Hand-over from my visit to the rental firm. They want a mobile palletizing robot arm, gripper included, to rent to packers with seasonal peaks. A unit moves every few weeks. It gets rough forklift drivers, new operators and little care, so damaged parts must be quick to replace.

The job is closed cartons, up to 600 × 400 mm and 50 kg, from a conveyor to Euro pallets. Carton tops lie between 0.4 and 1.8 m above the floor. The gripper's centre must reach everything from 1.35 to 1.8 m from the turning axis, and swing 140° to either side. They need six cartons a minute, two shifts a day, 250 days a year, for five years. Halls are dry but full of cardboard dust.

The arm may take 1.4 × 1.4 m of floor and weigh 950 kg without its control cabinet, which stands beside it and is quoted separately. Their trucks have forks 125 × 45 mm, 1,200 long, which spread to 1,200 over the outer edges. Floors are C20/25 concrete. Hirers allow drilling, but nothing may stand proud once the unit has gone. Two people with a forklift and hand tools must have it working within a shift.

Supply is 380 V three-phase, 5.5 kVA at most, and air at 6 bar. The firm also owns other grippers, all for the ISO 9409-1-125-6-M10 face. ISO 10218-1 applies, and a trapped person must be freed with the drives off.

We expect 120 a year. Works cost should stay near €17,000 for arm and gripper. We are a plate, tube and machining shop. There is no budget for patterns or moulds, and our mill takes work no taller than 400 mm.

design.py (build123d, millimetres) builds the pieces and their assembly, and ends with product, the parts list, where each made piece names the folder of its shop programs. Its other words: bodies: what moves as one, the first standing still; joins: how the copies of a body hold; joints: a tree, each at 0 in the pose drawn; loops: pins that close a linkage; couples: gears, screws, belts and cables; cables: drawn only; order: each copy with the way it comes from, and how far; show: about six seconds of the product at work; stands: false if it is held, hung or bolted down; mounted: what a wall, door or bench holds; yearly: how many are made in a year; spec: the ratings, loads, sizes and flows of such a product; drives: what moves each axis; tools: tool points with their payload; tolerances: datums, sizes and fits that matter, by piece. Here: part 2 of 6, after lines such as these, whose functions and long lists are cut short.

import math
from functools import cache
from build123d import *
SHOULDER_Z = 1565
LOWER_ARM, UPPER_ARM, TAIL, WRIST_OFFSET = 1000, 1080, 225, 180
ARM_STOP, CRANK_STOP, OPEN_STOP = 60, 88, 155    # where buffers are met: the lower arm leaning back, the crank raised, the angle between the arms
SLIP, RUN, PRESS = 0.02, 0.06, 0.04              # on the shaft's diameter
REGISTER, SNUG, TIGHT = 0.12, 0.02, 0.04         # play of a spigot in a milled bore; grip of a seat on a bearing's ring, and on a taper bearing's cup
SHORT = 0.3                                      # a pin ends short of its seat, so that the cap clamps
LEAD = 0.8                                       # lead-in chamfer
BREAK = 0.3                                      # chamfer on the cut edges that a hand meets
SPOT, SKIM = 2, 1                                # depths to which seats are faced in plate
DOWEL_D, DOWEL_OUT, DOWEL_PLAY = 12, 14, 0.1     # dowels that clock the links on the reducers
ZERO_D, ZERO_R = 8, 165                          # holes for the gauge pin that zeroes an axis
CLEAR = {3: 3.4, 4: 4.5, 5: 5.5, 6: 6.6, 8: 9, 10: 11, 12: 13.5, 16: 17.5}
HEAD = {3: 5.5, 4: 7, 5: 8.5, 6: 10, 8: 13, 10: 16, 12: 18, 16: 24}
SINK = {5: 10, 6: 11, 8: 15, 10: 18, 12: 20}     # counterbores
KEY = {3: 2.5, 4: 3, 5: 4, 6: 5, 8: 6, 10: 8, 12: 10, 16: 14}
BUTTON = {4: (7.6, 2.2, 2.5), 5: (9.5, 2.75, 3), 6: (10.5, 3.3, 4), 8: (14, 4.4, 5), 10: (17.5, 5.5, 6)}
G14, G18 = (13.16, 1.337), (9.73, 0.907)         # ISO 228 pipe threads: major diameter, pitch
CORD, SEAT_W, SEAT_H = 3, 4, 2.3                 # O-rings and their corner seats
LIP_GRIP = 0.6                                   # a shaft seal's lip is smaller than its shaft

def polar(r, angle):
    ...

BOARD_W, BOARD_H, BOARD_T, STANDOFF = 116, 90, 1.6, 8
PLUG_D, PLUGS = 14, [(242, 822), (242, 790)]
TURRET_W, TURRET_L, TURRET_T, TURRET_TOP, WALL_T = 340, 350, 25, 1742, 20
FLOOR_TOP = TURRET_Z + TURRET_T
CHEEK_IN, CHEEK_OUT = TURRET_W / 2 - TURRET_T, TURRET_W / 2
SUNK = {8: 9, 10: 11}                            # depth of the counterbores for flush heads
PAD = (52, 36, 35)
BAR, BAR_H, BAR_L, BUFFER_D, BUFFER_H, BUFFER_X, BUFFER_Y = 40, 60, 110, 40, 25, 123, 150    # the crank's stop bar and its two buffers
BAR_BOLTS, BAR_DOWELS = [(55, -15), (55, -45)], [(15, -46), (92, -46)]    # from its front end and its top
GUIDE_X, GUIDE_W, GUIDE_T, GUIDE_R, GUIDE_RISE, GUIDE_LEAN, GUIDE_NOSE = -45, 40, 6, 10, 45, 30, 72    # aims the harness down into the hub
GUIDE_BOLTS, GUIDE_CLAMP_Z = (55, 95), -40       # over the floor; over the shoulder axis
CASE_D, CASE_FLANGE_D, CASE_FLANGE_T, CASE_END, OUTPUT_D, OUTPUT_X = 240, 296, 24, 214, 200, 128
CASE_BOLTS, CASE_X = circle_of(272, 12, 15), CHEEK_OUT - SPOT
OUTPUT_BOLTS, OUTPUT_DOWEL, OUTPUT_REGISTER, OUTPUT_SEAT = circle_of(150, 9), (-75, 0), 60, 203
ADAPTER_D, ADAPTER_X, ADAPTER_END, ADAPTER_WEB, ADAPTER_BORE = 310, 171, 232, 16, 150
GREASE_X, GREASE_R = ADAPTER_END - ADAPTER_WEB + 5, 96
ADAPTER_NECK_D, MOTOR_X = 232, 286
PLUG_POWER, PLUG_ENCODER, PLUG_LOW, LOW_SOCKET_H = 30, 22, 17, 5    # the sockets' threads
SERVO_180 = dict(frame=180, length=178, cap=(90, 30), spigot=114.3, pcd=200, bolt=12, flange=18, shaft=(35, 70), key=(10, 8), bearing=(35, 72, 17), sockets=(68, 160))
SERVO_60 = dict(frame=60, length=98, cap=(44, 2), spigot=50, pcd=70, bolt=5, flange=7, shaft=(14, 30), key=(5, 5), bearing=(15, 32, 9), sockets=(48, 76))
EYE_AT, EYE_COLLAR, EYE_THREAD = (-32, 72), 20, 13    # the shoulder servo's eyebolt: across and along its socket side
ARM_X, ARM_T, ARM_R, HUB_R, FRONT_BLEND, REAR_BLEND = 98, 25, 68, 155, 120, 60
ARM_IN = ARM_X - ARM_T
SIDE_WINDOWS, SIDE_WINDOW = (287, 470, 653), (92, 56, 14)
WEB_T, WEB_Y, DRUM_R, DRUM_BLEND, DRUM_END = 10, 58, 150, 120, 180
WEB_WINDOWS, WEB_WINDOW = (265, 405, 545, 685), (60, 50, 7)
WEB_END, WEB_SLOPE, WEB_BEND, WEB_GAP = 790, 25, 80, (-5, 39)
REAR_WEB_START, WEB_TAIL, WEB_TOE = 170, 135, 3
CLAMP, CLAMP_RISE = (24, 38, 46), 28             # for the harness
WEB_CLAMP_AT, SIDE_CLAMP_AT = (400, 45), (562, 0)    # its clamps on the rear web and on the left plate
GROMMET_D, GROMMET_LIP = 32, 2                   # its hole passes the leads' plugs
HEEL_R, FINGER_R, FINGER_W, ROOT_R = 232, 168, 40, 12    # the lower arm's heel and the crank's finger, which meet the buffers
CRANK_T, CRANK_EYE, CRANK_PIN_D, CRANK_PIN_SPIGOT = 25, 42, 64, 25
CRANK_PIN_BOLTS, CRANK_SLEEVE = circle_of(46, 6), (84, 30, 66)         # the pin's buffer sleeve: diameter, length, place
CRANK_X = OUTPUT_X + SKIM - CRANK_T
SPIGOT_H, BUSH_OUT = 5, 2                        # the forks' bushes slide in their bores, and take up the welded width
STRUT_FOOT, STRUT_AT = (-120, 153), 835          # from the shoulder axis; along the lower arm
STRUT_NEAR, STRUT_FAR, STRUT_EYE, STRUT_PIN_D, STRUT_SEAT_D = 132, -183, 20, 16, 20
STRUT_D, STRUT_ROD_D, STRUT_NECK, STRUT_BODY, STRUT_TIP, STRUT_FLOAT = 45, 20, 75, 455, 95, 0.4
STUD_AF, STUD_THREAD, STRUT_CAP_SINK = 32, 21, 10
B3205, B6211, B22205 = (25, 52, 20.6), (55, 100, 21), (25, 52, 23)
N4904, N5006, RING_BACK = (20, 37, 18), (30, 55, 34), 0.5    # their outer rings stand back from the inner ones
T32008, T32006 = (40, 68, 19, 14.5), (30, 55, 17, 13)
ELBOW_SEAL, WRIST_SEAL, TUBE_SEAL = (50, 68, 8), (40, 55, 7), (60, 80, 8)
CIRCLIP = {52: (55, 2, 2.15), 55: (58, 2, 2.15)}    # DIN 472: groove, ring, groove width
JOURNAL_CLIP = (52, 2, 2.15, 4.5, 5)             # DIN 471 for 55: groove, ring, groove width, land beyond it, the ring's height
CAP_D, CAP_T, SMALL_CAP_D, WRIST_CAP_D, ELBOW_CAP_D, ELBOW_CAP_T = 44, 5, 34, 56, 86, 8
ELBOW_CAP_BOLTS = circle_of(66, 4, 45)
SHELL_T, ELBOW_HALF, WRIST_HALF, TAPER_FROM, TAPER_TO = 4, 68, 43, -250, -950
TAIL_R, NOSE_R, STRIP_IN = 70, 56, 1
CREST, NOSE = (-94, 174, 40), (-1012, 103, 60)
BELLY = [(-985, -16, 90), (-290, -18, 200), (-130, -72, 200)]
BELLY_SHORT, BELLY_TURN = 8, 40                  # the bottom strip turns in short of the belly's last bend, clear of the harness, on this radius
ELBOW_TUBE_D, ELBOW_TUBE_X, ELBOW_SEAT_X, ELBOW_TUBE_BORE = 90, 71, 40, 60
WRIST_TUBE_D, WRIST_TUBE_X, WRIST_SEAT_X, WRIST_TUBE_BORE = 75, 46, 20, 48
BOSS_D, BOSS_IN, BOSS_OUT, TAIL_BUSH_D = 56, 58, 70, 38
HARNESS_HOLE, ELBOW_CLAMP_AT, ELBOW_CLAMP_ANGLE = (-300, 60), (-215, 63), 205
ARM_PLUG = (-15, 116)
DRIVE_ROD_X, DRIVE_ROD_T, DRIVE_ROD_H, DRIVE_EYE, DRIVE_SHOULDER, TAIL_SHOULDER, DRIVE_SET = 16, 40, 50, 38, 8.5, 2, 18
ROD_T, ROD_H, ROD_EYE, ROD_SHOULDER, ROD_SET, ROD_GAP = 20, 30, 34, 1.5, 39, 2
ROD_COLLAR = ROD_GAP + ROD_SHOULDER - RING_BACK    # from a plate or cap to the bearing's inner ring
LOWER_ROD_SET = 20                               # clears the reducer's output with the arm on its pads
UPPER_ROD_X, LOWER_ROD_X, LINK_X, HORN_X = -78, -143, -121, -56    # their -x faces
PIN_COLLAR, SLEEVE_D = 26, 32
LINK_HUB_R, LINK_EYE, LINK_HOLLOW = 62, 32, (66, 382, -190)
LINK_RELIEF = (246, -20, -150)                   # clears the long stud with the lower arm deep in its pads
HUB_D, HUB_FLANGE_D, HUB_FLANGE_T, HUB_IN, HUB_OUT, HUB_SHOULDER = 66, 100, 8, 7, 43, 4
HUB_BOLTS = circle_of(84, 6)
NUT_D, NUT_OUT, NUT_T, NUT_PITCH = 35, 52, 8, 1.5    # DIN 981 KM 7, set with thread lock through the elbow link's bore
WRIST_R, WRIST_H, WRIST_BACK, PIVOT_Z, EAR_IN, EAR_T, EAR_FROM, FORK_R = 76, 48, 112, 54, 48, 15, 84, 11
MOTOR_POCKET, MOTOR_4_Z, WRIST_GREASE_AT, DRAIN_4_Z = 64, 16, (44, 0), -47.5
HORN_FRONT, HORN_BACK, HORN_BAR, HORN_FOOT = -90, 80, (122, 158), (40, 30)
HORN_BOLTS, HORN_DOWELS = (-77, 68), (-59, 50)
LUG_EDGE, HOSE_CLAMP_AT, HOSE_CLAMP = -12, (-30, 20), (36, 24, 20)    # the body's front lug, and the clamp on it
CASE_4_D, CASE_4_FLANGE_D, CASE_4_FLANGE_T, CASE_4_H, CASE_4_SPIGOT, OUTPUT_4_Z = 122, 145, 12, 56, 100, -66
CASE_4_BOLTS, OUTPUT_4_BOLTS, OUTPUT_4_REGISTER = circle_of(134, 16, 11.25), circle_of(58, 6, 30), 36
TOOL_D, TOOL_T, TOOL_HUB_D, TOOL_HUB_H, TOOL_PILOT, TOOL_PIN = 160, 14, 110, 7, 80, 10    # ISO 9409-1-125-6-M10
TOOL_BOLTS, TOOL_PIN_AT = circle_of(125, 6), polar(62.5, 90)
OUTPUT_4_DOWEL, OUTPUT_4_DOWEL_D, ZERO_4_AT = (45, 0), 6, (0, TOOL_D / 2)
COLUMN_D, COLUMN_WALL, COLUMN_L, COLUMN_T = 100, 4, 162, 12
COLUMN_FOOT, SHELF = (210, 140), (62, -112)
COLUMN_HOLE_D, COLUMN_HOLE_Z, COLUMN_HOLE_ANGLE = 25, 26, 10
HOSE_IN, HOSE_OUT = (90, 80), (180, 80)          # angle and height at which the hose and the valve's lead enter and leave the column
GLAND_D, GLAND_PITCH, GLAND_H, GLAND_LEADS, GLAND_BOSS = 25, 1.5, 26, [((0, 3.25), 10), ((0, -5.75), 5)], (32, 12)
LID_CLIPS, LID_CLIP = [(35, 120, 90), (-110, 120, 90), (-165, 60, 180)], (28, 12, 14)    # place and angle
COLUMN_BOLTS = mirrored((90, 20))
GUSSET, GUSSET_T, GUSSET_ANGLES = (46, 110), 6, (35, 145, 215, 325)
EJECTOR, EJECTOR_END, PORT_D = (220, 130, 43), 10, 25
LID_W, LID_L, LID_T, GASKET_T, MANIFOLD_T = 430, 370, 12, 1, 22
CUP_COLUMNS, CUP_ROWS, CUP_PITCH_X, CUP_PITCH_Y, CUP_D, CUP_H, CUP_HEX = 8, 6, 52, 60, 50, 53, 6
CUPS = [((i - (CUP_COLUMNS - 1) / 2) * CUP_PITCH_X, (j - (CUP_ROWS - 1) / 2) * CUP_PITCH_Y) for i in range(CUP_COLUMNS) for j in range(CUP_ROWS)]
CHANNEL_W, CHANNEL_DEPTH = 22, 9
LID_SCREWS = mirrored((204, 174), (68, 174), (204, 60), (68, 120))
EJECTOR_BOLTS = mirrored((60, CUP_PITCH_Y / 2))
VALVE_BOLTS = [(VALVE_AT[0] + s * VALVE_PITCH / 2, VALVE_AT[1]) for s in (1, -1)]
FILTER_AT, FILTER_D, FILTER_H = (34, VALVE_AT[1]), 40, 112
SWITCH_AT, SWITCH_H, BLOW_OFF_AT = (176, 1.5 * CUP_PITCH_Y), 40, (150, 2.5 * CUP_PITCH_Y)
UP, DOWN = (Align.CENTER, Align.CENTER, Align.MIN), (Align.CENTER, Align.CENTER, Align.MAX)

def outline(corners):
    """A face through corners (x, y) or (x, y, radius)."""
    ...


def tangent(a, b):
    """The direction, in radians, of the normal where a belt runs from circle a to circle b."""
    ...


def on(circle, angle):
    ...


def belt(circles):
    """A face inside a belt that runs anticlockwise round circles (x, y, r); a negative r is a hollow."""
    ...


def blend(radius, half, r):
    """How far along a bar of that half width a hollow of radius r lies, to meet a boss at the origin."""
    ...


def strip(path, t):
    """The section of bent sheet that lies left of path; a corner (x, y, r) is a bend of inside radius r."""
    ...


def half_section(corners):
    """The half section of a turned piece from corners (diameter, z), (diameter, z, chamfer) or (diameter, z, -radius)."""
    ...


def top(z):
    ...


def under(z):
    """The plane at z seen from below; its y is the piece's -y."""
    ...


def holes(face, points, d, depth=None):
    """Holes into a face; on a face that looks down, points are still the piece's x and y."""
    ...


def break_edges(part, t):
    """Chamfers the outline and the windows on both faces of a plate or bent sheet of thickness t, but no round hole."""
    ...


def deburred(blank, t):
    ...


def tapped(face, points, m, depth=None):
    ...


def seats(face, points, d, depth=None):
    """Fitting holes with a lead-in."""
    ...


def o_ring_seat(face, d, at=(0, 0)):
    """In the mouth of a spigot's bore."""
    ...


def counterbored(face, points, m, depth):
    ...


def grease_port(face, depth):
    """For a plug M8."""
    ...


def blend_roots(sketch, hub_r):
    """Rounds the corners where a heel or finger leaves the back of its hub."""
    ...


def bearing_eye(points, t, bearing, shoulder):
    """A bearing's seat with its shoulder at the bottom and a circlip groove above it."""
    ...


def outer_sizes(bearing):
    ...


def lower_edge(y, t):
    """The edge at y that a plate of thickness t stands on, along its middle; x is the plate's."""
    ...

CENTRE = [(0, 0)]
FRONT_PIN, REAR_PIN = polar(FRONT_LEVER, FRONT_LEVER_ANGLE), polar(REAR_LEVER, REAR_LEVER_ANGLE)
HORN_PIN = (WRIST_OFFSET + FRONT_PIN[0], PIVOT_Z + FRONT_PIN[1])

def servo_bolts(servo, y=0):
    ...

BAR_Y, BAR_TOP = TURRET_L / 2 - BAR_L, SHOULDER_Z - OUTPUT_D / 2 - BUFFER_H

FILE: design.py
def make_stop_bar():
    """z = 0 is its top, y = 0 its front end, x = 0 the cheek. Its dowels take the blow."""
    with BuildPart() as bar:
        Box(BAR, BAR_L, BAR_H, align=(Align.MAX, Align.MIN, Align.MAX))
        chamfer(bar.edges(), BREAK)
        tapped(top(0), [(BUFFER_X - CHEEK_IN, BUFFER_Y - BAR_Y)], 10, 22)
        tapped(Plane.XZ, [(BUFFER_X - CHEEK_IN, -BAR / 2)], 10, 22)
        counterbored(Plane.ZY.offset(BAR), [(z, y) for y, z in BAR_BOLTS], 10, SUNK[10])
        holes(Plane.YZ, BAR_DOWELS, DOWEL_D)
    return bar.part


GUIDE_CORNER = (TURRET_L / 2, GUIDE_RISE)
GUIDE_TIP, GUIDE_SEAT = (Vector(GUIDE_CORNER) + Vector(polar(reach, 90 - GUIDE_LEAN)) for reach in (GUIDE_NOSE, GUIDE_NOSE - 15))
GUIDE_PATH = [(GUIDE_TIP.X, GUIDE_TIP.Y), (*GUIDE_CORNER, GUIDE_R), (TURRET_L / 2, FLOOR_TOP - SHOULDER_Z + GUIDE_BOLTS[0] - 15)]
GUIDE_SEATS = [Plane(point, x_dir=polar(1, 90 + turn), z_dir=polar(1, turn))    # of its two clamps: on its back, and on the front of its nose
               for point, turn in (((TURRET_L / 2 + GUIDE_T, GUIDE_CLAMP_Z), 0), (GUIDE_SEAT, 180 - GUIDE_LEAN))]


def harness_guide():
    """About the shoulder axis; x to the rear, y upward. Its nose leans back, clear of the lower arm and the drum's end."""
    with BuildPart() as guide:
        extrude(strip(GUIDE_PATH, GUIDE_T), GUIDE_W / 2, both=True)
        for seat in GUIDE_SEATS:
            holes(seat, CENTRE, CLEAR[6], GUIDE_T)
        holes(Plane.YZ.offset(TURRET_L / 2 + GUIDE_T), [(FLOOR_TOP - SHOULDER_Z + h, 0) for h in GUIDE_BOLTS], CLEAR[8], GUIDE_T)
    return guide.part


def make_harness_guide():
    return deburred(harness_guide(), GUIDE_T)


def make_motor_adapter():
    """z is the distance from the turret's middle. Its bores for the reducer and the servo are cut in one set-up."""
    seat, web, spigot = CASE_X + CASE_FLANGE_T, ADAPTER_END - ADAPTER_WEB, SERVO_180["spigot"]
    with BuildPart() as adapter:
        revolve(half_section([(CASE_FLANGE_D + 1, ADAPTER_X), (ADAPTER_D, ADAPTER_X), (ADAPTER_D, ADAPTER_END, 1.5), (ADAPTER_NECK_D, ADAPTER_END), (ADAPTER_NECK_D, MOTOR_X, 2),
                              (spigot + 2 * SEAT_W, MOTOR_X), (spigot + 2 * SEAT_W, MOTOR_X - SEAT_H), (spigot, MOTOR_X - SEAT_H), (spigot, MOTOR_X - ADAPTER_WEB),
                              (ADAPTER_BORE, MOTOR_X - ADAPTER_WEB), (ADAPTER_BORE, web), (CASE_D, web),
                              (CASE_D, seat + SEAT_H), (CASE_D + 2 * SEAT_W, seat + SEAT_H), (CASE_D + 2 * SEAT_W, seat), (CASE_FLANGE_D + 1, seat)]), Axis.Z)
        holes(top(ADAPTER_END), CASE_BOLTS, CLEAR[12])
        tapped(top(MOTOR_X), servo_bolts(SERVO_180), 12, 26)
        for side in (1, -1):    # grease fill and drain
            grease_port(Plane((0, side * ADAPTER_D / 2, GREASE_X), z_dir=(0, side, 0)), ADAPTER_D / 2 - GREASE_R)
            holes(under(web), [(0, side * GREASE_R)], SINK[8], 9)
    return adapter.part


# ================================================================ lower arm: x from the shoulder to the elbow, y forward
def heel_outline():
    """Its front lies flat on the rear pad with the arm at its stop; its back meets the crank pin's sleeve when the arms open too far."""
    flat, root = TURRET_L / 2 - WALL_T - PAD[2], HUB_R - 15
    front = [180 - ARM_STOP + math.degrees(math.acos(flat / r)) for r in (root, HEEL_R)]
    back = 360 - OPEN_STOP - math.degrees(math.asin(CRANK_SLEEVE[0] / 2 / TAIL))
    return outline([polar(root, front[0]), (*polar(HEEL_R, front[1]), 4), (*polar(HEEL_R, back), 3), polar(root, back)])


def lower_arm_side(heel):
    with BuildPart() as side:
        with BuildSketch() as plan:
            add(belt([(0, 0, HUB_R), (blend(HUB_R, ARM_R, REAR_BLEND), -ARM_R - REAR_BLEND, -REAR_BLEND), (LOWER_ARM, 0, ARM_R),
                      (blend(HUB_R, ARM_R, FRONT_BLEND), ARM_R + FRONT_BLEND, -FRONT_BLEND)]))
            if heel:
                add(heel_outline())
                blend_roots(plan, HUB_R)
            with Locations(*[(x, 0) for x in SIDE_WINDOWS]):
                RectangleRounded(*SIDE_WINDOW, mode=Mode.SUBTRACT)
        extrude(amount=ARM_T)
        break_edges(side, ARM_T)
        seats(top(ARM_T) if heel else under(0), [(LOWER_ARM, 0)], ELBOW_SEAL[0])
        tapped(top(ARM_T), [(STRUT_AT, 0)], 16)
    return side.part


ELBOW_CAP_HOLES = [(LOWER_ARM + x, y) for x, y in ELBOW_CAP_BOLTS]


def make_lower_arm_right():
    """The shoulder bearing floats in its bore, and takes up the turret's width."""
    with BuildPart() as side:
        add(lower_arm_side(heel=True))
        seats(top(ARM_T), CENTRE, B6211[1])
        tapped(top(ARM_T), ELBOW_CAP_HOLES, 6, 14)
    return side.part


def make_lower_arm_left():
    with BuildPart() as side:
        add(lower_arm_side(heel=False))
        holes(under(0), CENTRE, OUTPUT_D + 4, SPOT)
        seats(under(SPOT), CENTRE, OUTPUT_REGISTER)
        holes(top(ARM_T), [OUTPUT_DOWEL], DOWEL_D + DOWEL_PLAY)
        holes(top(ARM_T), [(ZERO_R, 0)], ZERO_D)
        tapped(top(ARM_T), OUTPUT_BOLTS, 12)
        holes(top(ARM_T), [SIDE_CLAMP_AT], CLEAR[6])
    return side.part


def web_end(side):
    """The tip of the front (1) or rear (-1) web, whose inner edge meets the end plate's, and the bend before it."""
    x, y = WEB_END + polar(WEB_T, WEB_SLOPE)[1], WEB_GAP[side > 0] + side * polar(WEB_T, WEB_SLOPE)[0]
    return [(x, y), (x - (WEB_Y - side * y) / math.tan(math.radians(WEB_SLOPE)), side * WEB_Y, WEB_BEND)]


def front_web_path():
    """Down the front of the arm, through a hollow and round the hub."""
    drum, hollow = (0, 0, DRUM_R), (blend(DRUM_R, WEB_Y, DRUM_BLEND) + 1, WEB_Y + DRUM_BLEND, -DRUM_BLEND)
    meet, end = tangent(hollow, drum), math.radians(DRUM_END)
    corner = polar(DRUM_R / math.cos((end - meet) / 2), math.degrees(meet + end) / 2)
    last = on(drum, end) + Vector(polar(15, DRUM_END + 90))
    return [*web_end(1), (hollow[0] - DRUM_BLEND * math.tan((math.pi / 2 - meet) / 2), WEB_Y, DRUM_BLEND), (*corner, DRUM_R - WEB_T), (last.X, last.Y)]


def front_web():
    with BuildPart() as web:
        extrude(strip(front_web_path(), WEB_T), ARM_IN, both=True)
        with BuildSketch(Plane.XZ.offset(-WEB_Y)):
            with Locations(*[(x, 0) for x in WEB_WINDOWS]):
                RectangleRounded(*WEB_WINDOW)
        extrude(amount=WEB_T, mode=Mode.SUBTRACT)
    return web.part


def make_front_web():
    return deburred(front_web(), WEB_T)


def rear_web_path():
    return [(REAR_WEB_START, -WEB_Y), *web_end(-1)[::-1]]


def rear_web():
    with BuildPart() as web:
        extrude(strip(rear_web_path(), WEB_T), ARM_IN, both=True)
        with BuildSketch(Plane.XZ.offset(WEB_Y)):
            with Locations(*[(x, 0) for x in WEB_WINDOWS[1:3]]):
                RectangleRounded(*WEB_WINDOW)
            with Locations((REAR_WEB_START, 0)):
                Ellipse(WEB_TAIL, ARM_IN - WEB_TOE)
            with Locations(WEB_CLAMP_AT):
                Circle(CLEAR[6] / 2)
        extrude(amount=-WEB_T, mode=Mode.SUBTRACT)
    return web.part


def make_rear_web():
    return deburred(rear_web(), WEB_T)


HARNESS_X = SHELL_T - ELBOW_HALF + CLAMP_RISE    # where the harness passes the elbow


def make_web_end_plate():
    """x across the arm."""
    with BuildPart() as plate:
        Box(2 * ARM_IN, WEB_GAP[1] - WEB_GAP[0], WEB_T, align=UP)
        holes(top(WEB_T), [(-HARNESS_X, 0)], GROMMET_D)
    return plate.part


def make_hub_spacer():
    h, d = OUTPUT_X - ARM_X + SPOT, OUTPUT_REGISTER - REGISTER
    with BuildPart() as spacer:
        revolve(half_section([(0, -SPIGOT_H), (d, -SPIGOT_H, LEAD), (d, 0), (OUTPUT_D, 0, 1), (OUTPUT_D, h, 1), (d, h), (d, h + SPIGOT_H, LEAD), (0, h + SPIGOT_H)]), Axis.Z)
        holes(top(h), OUTPUT_BOLTS, CLEAR[12])
        holes(top(h), [OUTPUT_DOWEL], DOWEL_D)
    return spacer.part


def make_crank():
    """Its edge meets the stop bar's upper buffer, and its finger the front one."""
    face, root = BAR_Y - BUFFER_H, OUTPUT_D / 2 - FINGER_W
    with BuildPart() as crank:
        with BuildSketch() as plan:
            add(belt([(0, 0, OUTPUT_D / 2), (TAIL, 0, CRANK_EYE)]))
            add(Rot(0, 0, -CRANK_STOP) * outline([(face, -root), (-face, -root), (face - FINGER_W, -FINGER_R, 20), (face, -FINGER_R, 8)]))
            blend_roots(plan, OUTPUT_D / 2)
        extrude(amount=CRANK_T)
        break_edges(crank, CRANK_T)
        holes(top(CRANK_T), CENTRE, OUTPUT_D + 4, SKIM)
        seats(under(0), CENTRE, OUTPUT_REGISTER)
        seats(under(0), [(TAIL, 0)], CRANK_PIN_SPIGOT)
        holes(top(CRANK_T), [(TAIL + x, y) for x, y in CRANK_PIN_BOLTS], CLEAR[10])
        tapped(top(CRANK_T), OUTPUT_BOLTS, 12)
        holes(top(CRANK_T), [OUTPUT_DOWEL], DOWEL_D)
        holes(top(CRANK_T), [(ZERO_R, 0)], ZERO_D)
    return crank.part


def make_crank_journal():
    """z = 0 is the crank's inner face. The shoulder bearing's inner ring lies between its collar and a circlip."""
    seat, collar, gap, d = B6211[0] + SNUG, B6211[0] + 13, CRANK_X - ARM_X, OUTPUT_REGISTER
    groove, _, width, land, _ = JOURNAL_CLIP
    clip, face = -gap - B6211[2], OUTPUT_X - CRANK_X
    end = clip - width - land
    with BuildPart() as journal:
        revolve(half_section([(0, end), (seat, end, 1), (seat, clip - width), (groove, clip - width), (groove, clip), (seat, clip),
                              (seat, -gap), (collar, -gap, 0.5), (collar, 0, 0.5), (d + PRESS, 0), (d + PRESS, face - 2), (d - RUN, face - 1),
                              (d - RUN, face + SPIGOT_H, LEAD), (0, face + SPIGOT_H)]), Axis.Z)
    return journal.part


def pin(steps, m=8, far_m=8, start=0, root=0):
    """A stepped pin from steps (diameter, length), with that radius at each root, tapped at its ends for the caps' screws."""
    corners, z = [(0, start)], start
    for k, (d, length) in enumerate(steps):
        low, high = k == 0 or steps[k - 1][0] < d, k == len(steps) - 1 or steps[k + 1][0] < d
        corners += [(d, z, LEAD if k == 0 else 0.3 if low else -root), (d, z + length, LEAD if k == len(steps) - 1 else 0.3 if high else -root)]
        z += length
    with BuildPart() as part:
        revolve(half_section(corners + [(0, z)]), Axis.Z)
        for face, thread in ((under(start), m), (top(z), far_m)):
            if thread and z - start > 55:
                tapped(face, CENTRE, thread, 2.25 * thread)
        if z - start <= 55:
            tapped(top(z), CENTRE, m)
    return part.part


DRIVE_BEARING_X = DRIVE_ROD_X + DRIVE_SHOULDER
DRIVE_SLEEVE = BOSS_IN - DRIVE_BEARING_X - B22205[2]
TAIL_BEARING_X = DRIVE_ROD_X + TAIL_SHOULDER - RING_BACK


def make_crank_pin():
    """z is the distance from the turret's middle. Six screws hold its face on the crank: 240 kN keep it shut up to 3,400 N m on axis 3."""
    start, end, spigot = DRIVE_BEARING_X - DRIVE_SLEEVE + SHORT, CRANK_X + 2 * SPIGOT_H, CRANK_PIN_SPIGOT - SLIP
    d, shoulder = B22205[0] - SLIP, DRIVE_BEARING_X + B22205[2]
    with BuildPart() as part:
        revolve(half_section([(0, start), (d, start, LEAD), (d, shoulder, -0.6), (SLEEVE_D, shoulder, 0.3), (SLEEVE_D, BOSS_IN, -4), (CRANK_PIN_D, BOSS_IN, 2),
                              (CRANK_PIN_D, CRANK_X, 0.3), (spigot, CRANK_X), (spigot, end, LEAD), (0, end)]), Axis.Z)
        tapped(under(start), CENTRE, 8, 18)
        tapped(top(CRANK_X), CRANK_PIN_BOLTS, 10, 24)
    return part.part


def make_tail_pin():
    """Of one diameter, so that it has no notch. It seats on the right cap, and ends 1 short of the left one."""
    return pin([(N5006[0] - SLIP, 2 * BOSS_OUT + BUSH_OUT - 1)], start=1 - BOSS_OUT - BUSH_OUT)


def make_wrist_pin():
    """It seats on the right cap, and ends 1 short of the left one."""
    half = EAR_IN + EAR_T
    return pin([(T32006[0] - SLIP, 2 * half + BUSH_OUT - 1)], 10, 10, start=1 - half - BUSH_OUT)


ROD_ROOT = 0.3    # the radius that the bearings' corners leave room for


def rod_pin(*collar):
    """z = 0 is the face of the plate that carries it."""
    return pin([(N4904[0] - SLIP, ROD_T - SHORT), *collar, (PIN_COLLAR, ROD_COLLAR), (N4904[0] - SLIP, N4904[2] - SHORT)], start=SHORT - ROD_T, root=ROD_ROOT)


def make_rod_pin():
    return rod_pin()


def make_link_pin():
    return rod_pin((CAP_D, UPPER_ROD_X - ROD_GAP - LINK_X - ROD_T))


def headed_pin(t):
    """Pressed through a plate of that thickness; z = 0 is the underside of its head."""
    seat, d, body = t + ROD_COLLAR, N4904[0] - SLIP, PIN_COLLAR + PRESS
    end = seat + N4904[2] - SHORT
    with BuildPart() as part:
        revolve(half_section([(0, -CAP_T), (CAP_D, -CAP_T, 1.2), (CAP_D, 0, 0.3), (body, 0), (body, t - 1), (PIN_COLLAR - 0.3, t), (PIN_COLLAR - 0.3, seat, 0.3), (d, seat, -ROD_ROOT),
                              (d, end, LEAD), (0, end)]), Axis.Z)
        tapped(top(end), CENTRE, 8, 18)
    return part.part


def make_horn_pin():
    return headed_pin(ROD_T)


def make_lug_pin():
    return headed_pin(TURRET_T)


STRUT_GAP = CHEEK_IN - STRUT_NEAR - STRUT_EYE / 2


def make_strut_pin():
    seat = TURRET_T - STRUT_CAP_SINK - SHORT
    return pin([(STRUT_SEAT_D + PRESS, seat + STRUT_GAP - STRUT_FLOAT / 2), (STRUT_PIN_D - RUN, STRUT_EYE + STRUT_FLOAT)], start=-seat)


def stud_reach(x):
    return abs(x) - ARM_X - (STRUT_EYE + STRUT_FLOAT) / 2


def strut_stud(x):
    """Screwed into the lower arm by its hexagon, with thread lock."""
    reach, d, relief = stud_reach(x), STRUT_PIN_D - RUN, 13
    end = reach + STRUT_EYE + STRUT_FLOAT
    with BuildPart() as stud:
        with BuildSketch():
            RegularPolygon(STUD_AF / 2, 6, major_radius=False)
        extrude(amount=reach)
        revolve(half_section([(0, -STUD_THREAD), (16, -STUD_THREAD, 1.5), (16, -4), (relief, -4), (relief, 0), (0, 0)]), Axis.Z)
        revolve(half_section([(0, reach), (d, reach), (d, end, LEAD), (0, end)]), Axis.Z)
        tapped(top(end), CENTRE, 8, 18)
    return stud.part


def make_short_stud():
    return strut_stud(STRUT_NEAR)


def make_long_stud():
    return strut_stud(STRUT_FAR)


LINK_BEARING_X = LINK_X + HUB_IN - HUB_SHOULDER    # the inner face of the elbow link's bearings


def make_elbow_shaft():
    """z is the distance from the arm's middle."""
    d, seat, near, far, relief = T32008[0] - SLIP, B3205[0] - SLIP, ARM_X + BUSH_OUT, LINK_BEARING_X - 2 * B3205[2] + SHORT, NUT_D - 2.4
    with BuildPart() as shaft:
        revolve(half_section([(0, far), (seat, far, LEAD), (seat, LINK_BEARING_X), (SLEEVE_D, LINK_BEARING_X, 0.3), (SLEEVE_D, -near - 11), (NUT_D, -near - 11, 1.2),
                              (NUT_D, 1 - near), (relief, 1 - near), (relief, 5 - near), (d, 5 - near, LEAD), (d, near, LEAD), (0, near)]), Axis.Z)
        tapped(top(near), CENTRE, 10, 22)
        tapped(under(far), CENTRE, 8, 18)
    return shaft.part


def ring(bore, d, h, chamfer_by=0.4):
    with BuildPart() as part:
        revolve(half_section([(bore, 0, chamfer_by), (d, 0, chamfer_by), (d, h, chamfer_by), (bore, h, chamfer_by)]), Axis.Z)
    return part.part


def bearing_spacer(bearing, length, tube_bore):
    """Its waist centres it in the tube until the shaft is in. It is turned 0.8 long and ground to suit its pair of bearings, which sets their preload."""
    bore, end, waist = bearing[0] + 0.2, bearing[0] + 8, tube_bore - 1
    with BuildPart() as spacer:
        revolve(half_section([(bore, 0, LEAD), (end, 0), (end, 4), (waist, 4, 1.5), (waist, length - 4, 1.5), (end, length - 4), (end, length), (bore, length, LEAD)]), Axis.Z)
    return spacer.part


def make_elbow_spacer():
    return bearing_spacer(T32008, 2 * ELBOW_SEAT_X, ELBOW_TUBE_BORE)


def make_elbow_bush():
    """Goes in through the lower arm's plate, and the seal runs on it."""
    return ring(T32008[0], ELBOW_SEAL[0] - SLIP, ARM_X + BUSH_OUT - ELBOW_SEAT_X - T32008[2], LEAD)


def make_wrist_spacer():
    return bearing_spacer(T32006, 2 * WRIST_SEAT_X, WRIST_TUBE_BORE)


def make_wrist_seal_ring():
    return ring(T32006[0] + 0.1, WRIST_SEAL[0], EAR_IN - WRIST_SEAT_X - T32006[2], LEAD)


def make_wrist_bush():
    """Goes in through the left ear, and the seal runs on it."""
    return ring(T32006[0], WRIST_SEAL[0] - SLIP, EAR_IN + EAR_T + BUSH_OUT - WRIST_SEAT_X - T32006[2], LEAD)


def make_pin_sleeve():
    return ring(B22205[0] + 0.2, SLEEVE_D, DRIVE_SLEEVE)

def make_tail_sleeve():
    """It is turned 0.8 long and ground to suit, so that the drive rod stands in line with the crank's bearing."""
    return ring(N5006[0] + 0.1, TAIL_BUSH_D, BOSS_IN - TAIL_BEARING_X - N5006[2])


def make_tail_bush():
    """Goes in through the left boss, and clamps the bearing against the right one."""
    return ring(N5006[0], TAIL_BUSH_D - SLIP, TAIL_BEARING_X + BOSS_OUT + BUSH_OUT, LEAD)


def cap(d, t, m, boss=0):
    foot = [(CLEAR[m], -boss), (PIN_COLLAR, -boss, 0.3), (PIN_COLLAR, 0)] if boss else [(CLEAR[m], 0)]
    with BuildPart() as part:
        revolve(half_section([*foot, (d, 0, 0.3), (d, t, 1.2), (CLEAR[m], t)]), Axis.Z)
    return part.part


def make_pin_cap():
    return cap(CAP_D, CAP_T, 8)


def make_bearing_cap():
    return cap(CAP_D, CAP_T, 8, ROD_COLLAR)


def make_small_cap():
    return cap(SMALL_CAP_D, CAP_T, 8)


def make_wrist_cap():
    return cap(WRIST_CAP_D, CAP_T, 10)


def make_elbow_cap():
    with BuildPart() as part:
        add(cap(ELBOW_CAP_D, ELBOW_CAP_T, 10))
        holes(under(0), CENTRE, ELBOW_SEAL[0] + 1, BUSH_OUT)
        holes(top(ELBOW_CAP_T), ELBOW_CAP_BOLTS, CLEAR[6])
    return part.part


# ================================================================ upper arm: x from the elbow toward the tail, y upward
def arm_contour(inset=0):
    """The circles that the side plates' edge runs round."""
    (cx, cy, cr), (nx, ny, nr) = CREST, NOSE
    (ax, ay, ar), (bx, by, br), (ex, ey, er) = BELLY
    return [(TAIL, 0, TAIL_R - inset), (cx, cy - cr, cr - inset), (nx + 20, ny - nr, nr - inset), (-UPPER_ARM, 0, NOSE_R - inset),
            (ax + 25, ay - ar, -ar - inset), (bx - 30, by - br, -br - inset), (ex + 30, ey + er, er - inset)]


def arm_corners(circles, before, after):
    """A sheet's path along those circles: each becomes a bend at the corner of its two tangents."""
    path = []
    for a, b, c in zip(circles, circles[1:], circles[2:]):
        start, end = tangent(a, b), tangent(b, c)
        sweep = (end - start + math.pi) % math.tau - math.pi
        corner = on((b[0], b[1], b[2] / math.cos(sweep / 2)), start + sweep / 2)
        path.append((corner.X, corner.Y, b[2] - SHELL_T if b[2] > 0 else -b[2]))
    first, last = on(circles[0], tangent(*circles[:2])), on(circles[-1], tangent(*circles[-2:]))
    first += (Vector(path[0][:2]) - first).normalized() * before
    last += (Vector(path[-1][:2]) - last).normalized() * after
    return [(first.X, first.Y), *path, (last.X, last.Y)]


def top_strip_path():
    return arm_corners(arm_contour(STRIP_IN)[:4], 0, 0)


def bottom_strip_path():
    """It runs straight on to the wrist tube, and turns in to the elbow tube."""
    first, bend, turn = arm_corners(arm_contour(STRIP_IN)[4:], 0, BELLY_SHORT)
    way, to_wrist = (Vector(first) - Vector(bend[:2])).normalized(), Vector(-UPPER_ARM, 0) - Vector(first)
    beside = abs(way.cross(to_wrist).Z) - SHELL_T
    nose = Vector(first) + way * (way.dot(to_wrist) - math.sqrt((WRIST_TUBE_D / 2 + 0.1) ** 2 - beside ** 2))
    end = Vector(turn).normalized() * (ELBOW_TUBE_D / 2 + 0.1)
    return [(nose.X, nose.Y), bend, (*turn, BELLY_TURN), (end.X, end.Y)]


def side_path(side):
    """A side plate seen from above, as (x, distance from the middle); the metal lies inside it."""
    path = [(TAIL + TAIL_R + 5, ELBOW_HALF), (TAPER_FROM, ELBOW_HALF, 6), (TAPER_TO, WRIST_HALF, 6), (-UPPER_ARM - NOSE_R - 5, WRIST_HALF)]
    return path if side > 0 else [(x, -z, *r) for x, z, *r in path[::-1]]


def upper_arm_side(side):
    with BuildPart() as plate:
        extrude(Plane.XZ * strip(side_path(side), SHELL_T), 300, both=True)
        with BuildSketch():
            add(belt(arm_contour()))
            for x, d in ((0, ELBOW_TUBE_D), (TAIL, BOSS_D), (-UPPER_ARM, WRIST_TUBE_D)):
                with Locations((x, 0)):
                    Circle(d / 2 + 0.1, mode=Mode.SUBTRACT)
            for place, d in [(ARM_PLUG, PLUG_D)] if side > 0 else [(HARNESS_HOLE, GROMMET_D), (ELBOW_CLAMP_AT, CLEAR[6])]:
                with Locations(place):
                    Circle(d / 2, mode=Mode.SUBTRACT)
        extrude(amount=100, both=True, mode=Mode.INTERSECT)
    return plate.part


def make_upper_arm_right():
    return deburred(upper_arm_side(1), SHELL_T)


def make_upper_arm_left():
    return deburred(upper_arm_side(-1), SHELL_T)


def arm_strip(path):
    """A strip that fits between the two side plates."""
    half = [(x, z - SHELL_T - 0.1) for x, z, *_ in side_path(1)]
    with BuildPart() as plate:
        extrude(strip(path, SHELL_T), ELBOW_HALF, both=True)
        extrude(Plane.XZ * outline(half + [(x, -z) for x, z in half[::-1]]), 300, both=True, mode=Mode.INTERSECT)
    return plate.part


def finished_strip(path):
    """Its long edges are welded; those of its two ends are broken."""
    with BuildPart() as plate:
        add(arm_strip(path))
        chamfer([edge for edge in plate.edges().filter_by(Axis.Z) if any((edge.center() - Vector(end)).length < SHELL_T + 0.1 for end in (path[0], path[-1]))], BREAK)
    return plate.part


def make_upper_arm_top():
    return finished_strip(top_strip_path())


def make_upper_arm_bottom():
    # It is welded to both bearing tubes, so that it carries the box's torsion into them
    return arm_strip(bottom_strip_path())


def bearing_tube(d, half, seat, bore, bearing):
    cup = bearing[1] - TIGHT
    with BuildPart() as tube:
        revolve(half_section([(cup, -half, LEAD), (d, -half, 1), (d, half, 1), (cup, half, LEAD), (cup, seat), (bore, seat), (bore, -seat), (cup, -seat)]), Axis.Z)
    return tube.part


def make_elbow_tube():
    return bearing_tube(ELBOW_TUBE_D, ELBOW_TUBE_X, ELBOW_SEAT_X, ELBOW_TUBE_BORE, T32008)


def make_wrist_tube():
    return bearing_tube(WRIST_TUBE_D, WRIST_TUBE_X, WRIST_SEAT_X, WRIST_TUBE_BORE, T32006)


def make_right_tail_boss():
    return ring(N5006[0], BOSS_D, BOSS_OUT - BOSS_IN)


def make_left_tail_boss():
    return ring(TAIL_BUSH_D, BOSS_D, BOSS_OUT - BOSS_IN)


# ================================================================ rods and elbow link
def cranked_rod(length, rise, h, eye):
    """The outline of a rod whose bar is set off from the line of its eyes."""
    high, low, r, knee = rise + h / 2, rise - h / 2, 50, 38
    x = blend(eye, -low, r) + 2
    return belt([(0, 0, eye), (x, low - r, -r), (length - x, low - r, -r), (length, 0, eye), (length - knee, high - r, r), (knee, high - r, r)])


def make_drive_rod():
    """The tail's double-row bearing keeps it from rolling; the crank's aligns itself."""
    with BuildPart() as rod:
        extrude(cranked_rod(LOWER_ARM, DRIVE_SET, DRIVE_ROD_H, DRIVE_EYE), DRIVE_ROD_T)
        break_edges(rod, DRIVE_ROD_T)
        bearing_eye(CENTRE, DRIVE_ROD_T, outer_sizes(N5006), TAIL_SHOULDER)
        bearing_eye([(LOWER_ARM, 0)], DRIVE_ROD_T, B22205, DRIVE_SHOULDER)
    return rod.part


def levelling_rod(length, rise):
    """Its needle bearings are rated for 22 kN at rest; a stop on the brakes asks 10 of the lower rod and 5 of the upper one. It runs between thrust washers."""
    eyes = [(0, 0), (length, 0)]
    with BuildPart() as rod:
        extrude(cranked_rod(length, rise, ROD_H, ROD_EYE), ROD_T)
        break_edges(rod, ROD_T)
        holes(top(ROD_T), eyes, N4904[1] - 6)
        seats(top(ROD_T), eyes, N4904[1] - TIGHT, ROD_T - ROD_SHOULDER)
    return rod.part


def make_upper_rod():
    return levelling_rod(UPPER_ARM, ROD_SET)


def make_lower_rod():
    return levelling_rod(LOWER_ARM, LOWER_ROD_SET)


def make_elbow_link():
    circles = [(0, 0, LINK_HUB_R), LINK_RELIEF, (*REAR_PIN, LINK_EYE), LINK_HOLLOW, (*FRONT_PIN, LINK_EYE)]
    window = [(-55, 58, 14), (105, 127, 9), (-168, 230, 9)]
    with BuildPart() as link:
        with BuildSketch():
            add(belt(circles))
            add(outline(window), mode=Mode.SUBTRACT)
        extrude(amount=ROD_T)
        break_edges(link, ROD_T)
        seats(under(0), CENTRE, HUB_D)
        seats(under(0), [REAR_PIN], N4904[0])
        seats(top(ROD_T), [FRONT_PIN], N4904[0])
        tapped(top(ROD_T), HUB_BOLTS, 6)
    return link.part


def make_link_hub():
    """z = 0 is the link's outer face."""
    bore, seat, d = B3205[1] - SNUG, HUB_SHOULDER - HUB_IN, HUB_D - RUN
    groove, _, width = CIRCLIP[B3205[1]]
    clip = seat + 2 * B3205[2]
    with BuildPart() as hub:
        revolve(half_section([(bore - 6, -HUB_IN), (d, -HUB_IN, LEAD), (d, 0), (HUB_FLANGE_D, 0, 0.5), (HUB_FLANGE_D, HUB_FLANGE_T, 0.5), (HUB_D, HUB_FLANGE_T), (HUB_D, HUB_OUT, 1),
                              (bore, HUB_OUT, LEAD), (bore, clip + width), (groove, clip + width), (groove, clip), (bore, clip), (bore, seat), (bore - 6, seat)]), Axis.Z)
        holes(top(HUB_FLANGE_T), HUB_BOLTS, CLEAR[6])
    return hub.part


# ================================================================ wrist
HORN_MIDDLE, LUG_FRONT = HORN_X + ROD_T / 2, HORN_FRONT - 4


def ear_outline():
    return belt([(EAR_FROM, 0, 0), (WRIST_OFFSET, PIVOT_Z, PIVOT_Z), (EAR_FROM, WRIST_H + 20, -20), (EAR_FROM - 1, WRIST_H, 0)])


def make_wrist_body():
    """In one piece with its fork."""
    half, pivot_at = EAR_IN + EAR_T, (WRIST_OFFSET, PIVOT_Z)
    with BuildPart() as body:
        with BuildSketch() as plan:
            Circle(WRIST_R)
            Rectangle(2 * half, WRIST_BACK + FORK_R, align=(Align.CENTER, Align.MIN))
            add(outline([(HORN_X - 4, 0), (HORN_X - 4, LUG_FRONT, 6), (LUG_EDGE, LUG_FRONT, 6), (LUG_EDGE, 0)]))
            fillet([v for v in plan.vertices() if abs(math.hypot(v.X, v.Y) - WRIST_R) < 0.01 and abs(v.Y) > 1], FORK_R)
            with Locations((0, WRIST_BACK)):
                RectangleRounded(2 * EAR_IN, WRIST_OFFSET, FORK_R, align=(Align.CENTER, Align.MIN), mode=Mode.SUBTRACT)
        extrude(amount=WRIST_H)
        for x in (EAR_IN, -half):
            extrude(Plane.YZ.offset(x) * ear_outline(), EAR_T)
        seats(Plane.YZ.offset(half), [pivot_at], T32006[0], EAR_T)
        seats(Plane.ZY.offset(half), [pivot_at[::-1]], WRIST_SEAL[0], EAR_T)
        with BuildSketch(top(WRIST_H)):
            RectangleRounded(MOTOR_POCKET, MOTOR_POCKET, 6.5)
        extrude(amount=MOTOR_4_Z - WRIST_H, mode=Mode.SUBTRACT)
        holes(under(0), CENTRE, SERVO_60["spigot"])
        holes(under(0), CENTRE, CASE_4_SPIGOT, SPIGOT_H + 1)
        o_ring_seat(under(0), CASE_4_SPIGOT)
        grease_port(Plane((*WRIST_GREASE_AT, WRIST_H)), WRIST_H - SPIGOT_H)
        holes(top(WRIST_H), [ZERO_4_AT], ZERO_D)
        tapped(top(MOTOR_4_Z), servo_bolts(SERVO_60), 5)
        tapped(under(0), CASE_4_BOLTS, 6, 15)
        holes(top(WRIST_H), [(HORN_MIDDLE, y) for y in HORN_BOLTS], CLEAR[10])
        holes(top(WRIST_H), [(HORN_MIDDLE, y) for y in HORN_DOWELS], 8, 12)
        tapped(Plane.XZ.offset(-LUG_FRONT), [HOSE_CLAMP_AT], 6, 12)
    return body.part


def make_wrist_horn():
    """Two legs and a cross bar. Its feet stand on the wrist body on either side of the motor, each on a dowel, and are screwed from below."""
    (foot, rise), inner, knee, eye = HORN_FOOT, HORN_FRONT + ROD_H, HORN_PIN[1] - 80, (*HORN_PIN, LINK_EYE)
    heel = (HORN_BACK - foot, WRIST_H + rise, foot)
    low, high = on(heel, tangent(heel, eye)), on(eye, tangent(heel, eye))
    leg = lambda z: low.X - ROD_H + (high.X - low.X) * (z - low.Y) / (high.Y - low.Y)
    with BuildPart() as horn:
        with BuildSketch():
            add(belt([(HORN_FRONT, WRIST_H, 0), (HORN_BACK, WRIST_H, 0), heel, eye, (HORN_FRONT + 60, knee, 60)]))
            add(outline([(HORN_FRONT + foot, WRIST_H - 1), (HORN_BACK - foot, WRIST_H - 1), (HORN_BACK - foot, HORN_BAR[0], 10), (inner, HORN_BAR[0], 10),
                         (inner, WRIST_H + rise, 6), (HORN_FRONT + foot, WRIST_H + rise - 10, 6)]), mode=Mode.SUBTRACT)
            add(outline([(inner, HORN_BAR[1], 10), (leg(HORN_BAR[1]), HORN_BAR[1], 10), (leg(knee + 5), knee + 5, 12), (inner, knee + 5, 12)]), mode=Mode.SUBTRACT)
        extrude(amount=ROD_T)
        break_edges(horn, ROD_T)
        seats(top(ROD_T), [HORN_PIN], PIN_COLLAR)
        tapped(lower_edge(WRIST_H, ROD_T), [(y, 0) for y in HORN_BOLTS], 10, 24)
        holes(lower_edge(WRIST_H, ROD_T), [(y, 0) for y in HORN_DOWELS], 8, 14)
    return horn.part


TOOL_SEAT = 15    # where the heads of its screws bear


def make_tool_flange():
    """ISO 9409-1-125-6-M10; z = 0 is the tool face."""
    h, d = TOOL_T + TOOL_HUB_H, OUTPUT_4_REGISTER - RUN
    with BuildPart() as flange:
        revolve(half_section([(0, 6), (TOOL_PILOT, 6), (TOOL_PILOT, 0, LEAD), (TOOL_D, 0, 1), (TOOL_D, TOOL_T, 1), (TOOL_HUB_D, TOOL_T), (TOOL_HUB_D, h, 0.5), (d, h), (d, h + 4, LEAD), (0, h + 4)]), Axis.Z)
        counterbored(under(0), OUTPUT_4_BOLTS, 8, TOOL_SEAT)
        tapped(top(TOOL_T), TOOL_BOLTS, 10)
        holes(top(TOOL_T), [TOOL_PIN_AT], TOOL_PIN)
        holes(top(h), [OUTPUT_4_DOWEL], OUTPUT_4_DOWEL_D, 9)
        holes(top(TOOL_T), [ZERO_4_AT], ZERO_D)
    return flange.part


# ================================================================ gripper
def make_column_flange():
    """Mates with ISO 9409-1-125-6-M10."""
    with BuildPart() as flange:
        revolve(half_section([(60, -COLUMN_T), (TOOL_D, -COLUMN_T, 1), (TOOL_D, 0, 1), (TOOL_PILOT - RUN, 0), (TOOL_PILOT - RUN, SPIGOT_H, LEAD), (60, SPIGOT_H)]), Axis.Z)
        holes(top(0), TOOL_BOLTS, CLEAR[10])
        holes(top(0), [TOOL_PIN_AT], TOOL_PIN + 0.2)
    return flange.part


def column_side(angle, z):
    """On the tube's outside; y points upward."""
    return Plane((*polar(COLUMN_D / 2, angle), z), x_dir=polar(1, angle + 90), z_dir=polar(1, angle))


COLUMN_HOLES = [((COLUMN_HOLE_ANGLE, COLUMN_HOLE_Z), COLUMN_HOLE_D), (HOSE_OUT, COLUMN_HOLE_D), (HOSE_IN, GLAND_BOSS[0])]


def make_column_tube():
    with BuildPart() as tube:
        Cylinder(COLUMN_D / 2, COLUMN_L, align=UP)
        Hole(COLUMN_D / 2 - COLUMN_WALL)
        for place, d in COLUMN_HOLES:
            holes(column_side(*place), CENTRE, d, COLUMN_D / 2)
    return tube.part


def make_gland_boss():
    with BuildPart() as boss:
        Cylinder(GLAND_BOSS[0] / 2 - 0.1, GLAND_BOSS[1], align=DOWN)
        tapped(top(0), CENTRE, GLAND_D)
    return boss.part


def make_column_foot():
    x, y = COLUMN_FOOT[0] / 2, COLUMN_FOOT[1] / 2
    with BuildPart() as foot:
        extrude(outline([(x, y, 8), (-x, y, 8), (-x, SHELF[1], 8), (*SHELF, 8), (SHELF[0], -y, 8), (x, -y, 8)]), COLUMN_T)
        holes(top(COLUMN_T), CENTRE, 60)
        holes(top(COLUMN_T), TOOL_BOLTS, SINK[10])    # the column's screws and their driver pass here
        holes(top(COLUMN_T), COLUMN_BOLTS, CLEAR[8])
        tapped(top(COLUMN_T), VALVE_BOLTS, 4)
        tapped(top(COLUMN_T), [FILTER_AT], 8)
    return foot.part


def make_column_gusset():
    with BuildPart() as gusset:
        extrude(outline([(0, 0), (GUSSET[0], 0), (GUSSET[0], 8), (7, GUSSET[1]), (0, GUSSET[1])]), GUSSET_T)
    return gusset.part


def make_gripper_lid():
    with BuildPart() as lid:
        with BuildSketch():
            RectangleRounded(LID_W, LID_L, 6)
        extrude(amount=LID_T)
        break_edges(lid, LID_T)
        holes(top(LID_T), CENTRE, PORT_D)
        holes(top(LID_T), LID_SCREWS, CLEAR[6])
        holes(top(LID_T), EJECTOR_BOLTS, CLEAR[8])
        holes(top(LID_T), [SWITCH_AT, BLOW_OFF_AT], G18[0])
        tapped(top(LID_T), [clip[:2] for clip in LID_CLIPS], 4)
    return lid.part


def channels():
    """One channel over each row of cups, and one across."""
    with BuildSketch() as comb:
        with GridLocations(0, CUP_PITCH_Y, 1, CUP_ROWS):
            SlotCenterToCenter((CUP_COLUMNS - 1) * CUP_PITCH_X, CHANNEL_W)
        Rectangle(CHANNEL_W, (CUP_ROWS - 1) * CUP_PITCH_Y)
    return comb.sketch


def make_gripper_gasket():
    """At its free thickness, like the ejector's; the screws squeeze both by 15%"""
    with BuildPart() as gasket:
        with BuildSketch():
            RectangleRounded(LID_W, LID_L, 6)
        extrude(amount=GASKET_T)
        extrude(channels(), GASKET_T, mode=Mode.SUBTRACT)
        holes(top(GASKET_T), LID_SCREWS, CLEAR[6])
    return gasket.part


def make_ejector_gasket():
    with BuildPart() as gasket:
        with BuildSketch():
            RectangleRounded(*EJECTOR[:2], 3)
        extrude(amount=GASKET_T)
        holes(top(GASKET_T), CENTRE, PORT_D)
        holes(top(GASKET_T), EJECTOR_BOLTS, CLEAR[8])
    return gasket.part


def make_manifold():
    with BuildPart() as manifold:
        with BuildSketch():
            RectangleRounded(LID_W, LID_L, 6)
        extrude(amount=MANIFOLD_T)
        break_edges(manifold, MANIFOLD_T)
        extrude(top(MANIFOLD_T) * channels(), -CHANNEL_DEPTH, mode=Mode.SUBTRACT)
        holes(top(MANIFOLD_T), CUPS, G14[0])
        tapped(top(MANIFOLD_T), LID_SCREWS, 6, 14)
    return manifold.part


# ================================================================ bought: fasteners, bearings, seals
def socket(z, across, depth):
    with BuildSketch(top(z)) as hexagon:
        RegularPolygon(across / 2, 6, major_radius=False)
    extrude(hexagon.sketch, -depth, mode=Mode.SUBTRACT)


@cache
def cap_screw(m, length):
    """ISO 4762."""
    with BuildPart() as screw:
        revolve(half_section([(0, -length), (m, -length, min(0.6, 0.12 * m)), (m, 0), (HEAD[m], 0), (HEAD[m], m, 0.09 * m), (0, m)]), Axis.Z)
        socket(m, KEY[m], 0.55 * m)
    return screw.part


@cache
def button_screw(m, length):
    """ISO 7380."""
    d, h, key = BUTTON[m]
    with BuildPart() as screw:
        revolve(half_section([(0, -length), (m, -length, 0.6), (m, 0), (d, 0), (d, 0.15 * h), (0.9 * d, 0.42 * h), (0.7 * d, 0.76 * h), (1.25 * key, h), (0, h)]), Axis.Z)
        socket(h, key, 0.6 * h)
    return screw.part


def make_set_screw():
    with BuildPart() as screw:
        revolve(half_section([(0, -10), (6, -10, 1), (6, 0, 0.5), (0, 0)]), Axis.Z)
        socket(0, 3, 3.5)
    return screw.part


def make_grease_plug():
    with BuildPart() as plug:
        revolve(half_section([(0, -8), (8, -8, 0.6), (8, 0), (12, 0), (12, 3, 0.5), (0, 3)]), Axis.Z)
        socket(3, 4, 4)
    return plug.part


def make_grease_nipple():
    """Angled, under its cap; y points upward."""
    with BuildPart() as nipple:
        revolve(half_section([(0, -8), (8, -8, 0.6), (8, 0), (14, 0), (14, 20, 2), (0, 20)]), Axis.Z)
        with Locations(Plane.ZX), Locations((12, 0)):
            Cylinder(6, 20, align=UP)
    return nipple.part


def make_eyebolt():
    """DIN 580 M8."""
    with BuildPart() as bolt:
        revolve(half_section([(0, -EYE_THREAD), (8, -EYE_THREAD, 0.6), (8, 0), (EYE_COLLAR, 0), (EYE_COLLAR, 3), (10, 6), (0, 6)]), Axis.Z)
        with Locations(Plane.YZ), Locations((0, 18)):
            Torus(14, 4)
    return bolt.part


def hexagon(across, h, z=0):
    with BuildSketch(top(z)) as flats:
        RegularPolygon(across / 2, 6, major_radius=False)
    extrude(flats.sketch, h)


def nut(m, across, h):
    with BuildPart() as part:
        hexagon(across, h)
        Hole(m / 2)
    return part.part


def make_locknut():
    with BuildPart() as part:
        add(ring(NUT_D, NUT_OUT, NUT_T, 0.6))
        with PolarLocations(NUT_OUT / 2, 4):
            Box(4, 5, 3 * NUT_T, mode=Mode.SUBTRACT)
    return part.part


def dowel(d, length):
    with BuildPart() as part:
        revolve(half_section([(0, 0), (d, 0, 0.1 * d), (d, length, 0.1 * d), (0, length)]), Axis.Z)
    return part.part


def make_standoff():
    with BuildPart() as part:
        hexagon(5.5, STANDOFF)
        Cylinder(1.5, 6, align=DOWN)
        holes(top(STANDOFF), CENTRE, 3, 6)
    return part.part


def race(bearing):
    return bearing[0] + 0.32 * (bearing[1] - bearing[0])


@cache
def inner_ring(bearing):
    bore, _, h = bearing
    d = race(bearing)
    with BuildPart() as part:
        revolve(half_section([(bore, 0, 0.5), (d, 0, 0.3), (d, 0.3 * h), (d - 3, 0.3 * h, 0.8), (d - 3, 0.7 * h, 0.8), (d, 0.7 * h), (d, h, 0.3), (bore, h, 0.5)]), Axis.Z)
    return part.part


@cache
def outer_ring(bearing):
    """With its balls or rollers and its seals, which stand back from the faces."""
    bore, d, h = bearing
    lip, inside = d - 0.25 * (d - bore), race(bearing) + 0.1
    with BuildPart() as part:
        revolve(half_section([(inside, 0.6), (lip, 0.6), (lip, 0), (d, 0, 0.5), (d, h, 0.5), (lip, h), (lip, h - 0.6), (inside, h - 0.6),
                              (inside, 0.7 * h - 0.03), (inside - 3, 0.7 * h - 0.03, 0.8), (inside - 3, 0.3 * h + 0.03, 0.8), (inside, 0.3 * h + 0.03)]), Axis.Z)
    return part.part


def needle_rings(bearing):
    """The outer ring with its needles and seals, and the inner one."""
    bore, d, h = bearing
    return ring(bore + 5 + RUN, d, h - 2 * RING_BACK, ROD_ROOT), ring(bore, bore + 5, h, ROD_ROOT)


def raceway(bearing, z):
    return bearing[1] - 0.4 * (bearing[1] - bearing[0]) + 0.5 * z


@cache
def taper_cup(bearing):
    _, d, _, h = bearing
    with BuildPart() as cup:
        revolve(half_section([(raceway(bearing, 0), 0), (d, 0, 1), (d, h, 0.3), (raceway(bearing, h), h)]), Axis.Z)
    return cup.part


@cache
def taper_cone(bearing):
    """The inner ring with its rollers and cage."""
    bore, d, t, h = bearing
    rib = bore + 0.32 * (d - bore)
    with BuildPart() as cone:
        revolve(half_section([(bore, 0, 0.4), (rib, 0), (rib, 1.5), (raceway(bearing, 1.5) - 0.08, 1.5), (raceway(bearing, h) - 0.08, h), (rib + 4, h + 1.5), (rib + 4, t), (bore, t, 1)]), Axis.Z)
    return cone.part


@cache
def lip_seal(seal):
    bore, d, h = seal
    with BuildPart() as part:
        revolve(half_section([(d, 0, 0.5), (d, h, 0.5), (bore + 2, h), (bore - LIP_GRIP, 0.3 * h), (bore + 1, 0), (bore + 4, 0), (bore + 5, h - 1.5), (d - 4, h - 1.5), (d - 4, 0)]), Axis.Z)
    return part.part


@cache
def circlip(bore):
    groove, t, _ = CIRCLIP[bore]
    with BuildPart() as clip:
        add(ring(bore - 5.5, groove, t, 0.1))
        Box(bore, 8, 3 * t, align=(Align.MIN, Align.CENTER, Align.CENTER), mode=Mode.SUBTRACT)
    return clip.part


def make_journal_circlip():
    groove, t, _, _, height = JOURNAL_CLIP
    with BuildPart() as clip:
        add(ring(groove, groove + 2 * height, t, 0.1))
        Box(groove, 4, 3 * t, align=(Align.MIN, Align.CENTER, Align.CENTER), mode=Mode.SUBTRACT)
    return clip.part


@cache
def o_ring(bore):
    with BuildPart() as part:
        Torus((bore + CORD) / 2, CORD / 2)
    return part.part


# ================================================================ bought: servos (z = 0 is the flange, the shaft points to -z)
def servo_room(servo):
    """Diameter inside the housing; where the stator begins and ends; where the brake begins and ends."""
    length = servo["length"]
    end = round(0.6 * length)
    return 0.8 * servo["frame"] + (6 if servo["frame"] > 100 else 2), round(0.16 * length), end, end + servo["bearing"][2] + 5, round(0.88 * length)


def servo_bearings(servo):
    """The lower faces of the rotor's two bearings."""
    _, start, end, *_ = servo_room(servo)
    return start - 6 - servo["bearing"][2], end + 4


def servo_sockets(servo):
    """Place along the servo, thread and height of the power and encoder sockets, on its -y side."""
    sizes = [(PLUG_POWER, 18), (PLUG_ENCODER, 18)] if servo["frame"] > 100 else [(PLUG_LOW, LOW_SOCKET_H)] * 2
    return [(z, *size) for z, size in zip(servo["sockets"], sizes)]


def servo_housing(servo):
    frame, length, (cap_d, cap_h) = servo["frame"], servo["length"], servo["cap"]
    room, start, end, brake_start, brake_end = servo_room(servo)
    big = frame > 100
    with BuildPart() as housing:
        with BuildSketch():
            RectangleRounded(frame, frame, 0.09 * frame)
        extrude(amount=servo["flange"])
        with BuildSketch() as body:    # the corners are open for the screws
            Rectangle(frame, frame)
            with PolarLocations(frame / math.sqrt(2), 4, 45):
                Rectangle(2 * (frame / math.sqrt(2) - servo["pcd"] / 2 + HEAD[servo["bolt"]] / 2 + 0.5), frame, mode=Mode.SUBTRACT)
        extrude(amount=length)
        chamfer(housing.faces().sort_by(Axis.Z)[-1].outer_wire().edges(), 0.025 * frame)
        revolve(half_section([(0, length), (cap_d, length), (cap_d - 2, length + cap_h, 0.15 * cap_h), (0, length + cap_h)]), Axis.Z)
        revolve(half_section([(0, -(5 if big else 3)), (servo["spigot"] - SLIP, -(5 if big else 3), 0.5), (servo["spigot"] - SLIP, 0), (0, 0)]), Axis.Z)
        if big:
            with BuildSketch(top(servo["flange"] + 8)):    # cooling grooves
                with PolarLocations(frame / 2, 4), GridLocations(0, frame / 9, 1, 4):
                    Rectangle(3, frame / 30)
            extrude(amount=0.62 * length, mode=Mode.SUBTRACT)
            with BuildSketch(top(0.8 * length)):           # seam of the rear cover
                Rectangle(frame + 2, frame + 2)
                add(offset(body.sketch, -1, mode=Mode.PRIVATE), mode=Mode.SUBTRACT)
            extrude(amount=1.5, mode=Mode.SUBTRACT)
            with BuildSketch(top(length)), PolarLocations(0.42 * frame, 4, 45):    # the rear cover's screws
                Circle(HEAD[6] / 2)
                RegularPolygon(KEY[6] / 2, 6, major_radius=False, mode=Mode.SUBTRACT)
            extrude(amount=3)
        if servo is SERVO_180:
            with Locations(Plane.XZ.offset(frame / 2)), Locations(EYE_AT):
                Cylinder(EYE_COLLAR / 2, 10, align=DOWN)
            tapped(Plane.XZ.offset(frame / 2), [EYE_AT], 8, EYE_THREAD + 2)
        for z, d, h in servo_sockets(servo):
            with Locations(Plane.XZ.offset(frame / 2 - 2)), Locations((0, z)):
                Cylinder(d / 2, h + 2, align=UP)
                if big:
                    Box(d + 10, d + 10, 6, align=UP)
        holes(top(end + 3), CENTRE, room, end - start + 9)
        holes(top(brake_end), CENTRE, room, brake_end - brake_start)
        holes(top(brake_start), CENTRE, servo["bearing"][1], brake_start - servo_bearings(servo)[0])
        holes(top(length + cap_h - 3), CENTRE, cap_d - 10, length + cap_h - brake_end - 7)
        holes(top(brake_end + 5), CENTRE, servo["bearing"][0] + 0.1, length + 5)
        holes(top(servo["flange"]), servo_bolts(servo), CLEAR[servo["bolt"]], servo["flange"])
    return housing.part


def servo_stator(servo):
    room, start, end, *_ = servo_room(servo)
    with BuildPart() as stator:
        revolve(half_section([(0.62 * room, start), (room, start, 2), (room, end, 2), (0.62 * room, end)]), Axis.Z)
    return stator.part


def servo_rotor(servo):
    (d, reach), (w, h) = servo["shaft"], servo["key"]
    room, start, end, _, brake_end = servo_room(servo)
    drum, tail, seat = 0.62 * room - 1.2, brake_end + 9, servo["bearing"][0] - SLIP
    with BuildPart() as rotor:
        revolve(half_section([(0, -reach), (d - SLIP, -reach, 0.8), (d - SLIP, 0), (seat, 0), (seat, start - 6), (seat + 5, start - 6), (seat + 5, start + 2), (drum, start + 2), (drum, end - 2),
                              (seat + 5, end - 2), (seat + 5, end + 4), (seat, end + 4), (seat, tail), (0, tail)]), Axis.Z)
        with Locations((d / 2 - h / 2, 0, 2 - reach)):
            Box(h - 0.5, w - SLIP, reach - 12, align=(Align.MIN, Align.CENTER, Align.MIN))
    return rotor.part


def servo_brake(servo):
    (room, _, _, start, end), bore = servo_room(servo), servo["bearing"][0] + 0.5
    with BuildPart() as brake:
        revolve(half_section([(bore, start), (room, start, 1), (room, end), (bore, end)]), Axis.Z)
    return brake.part
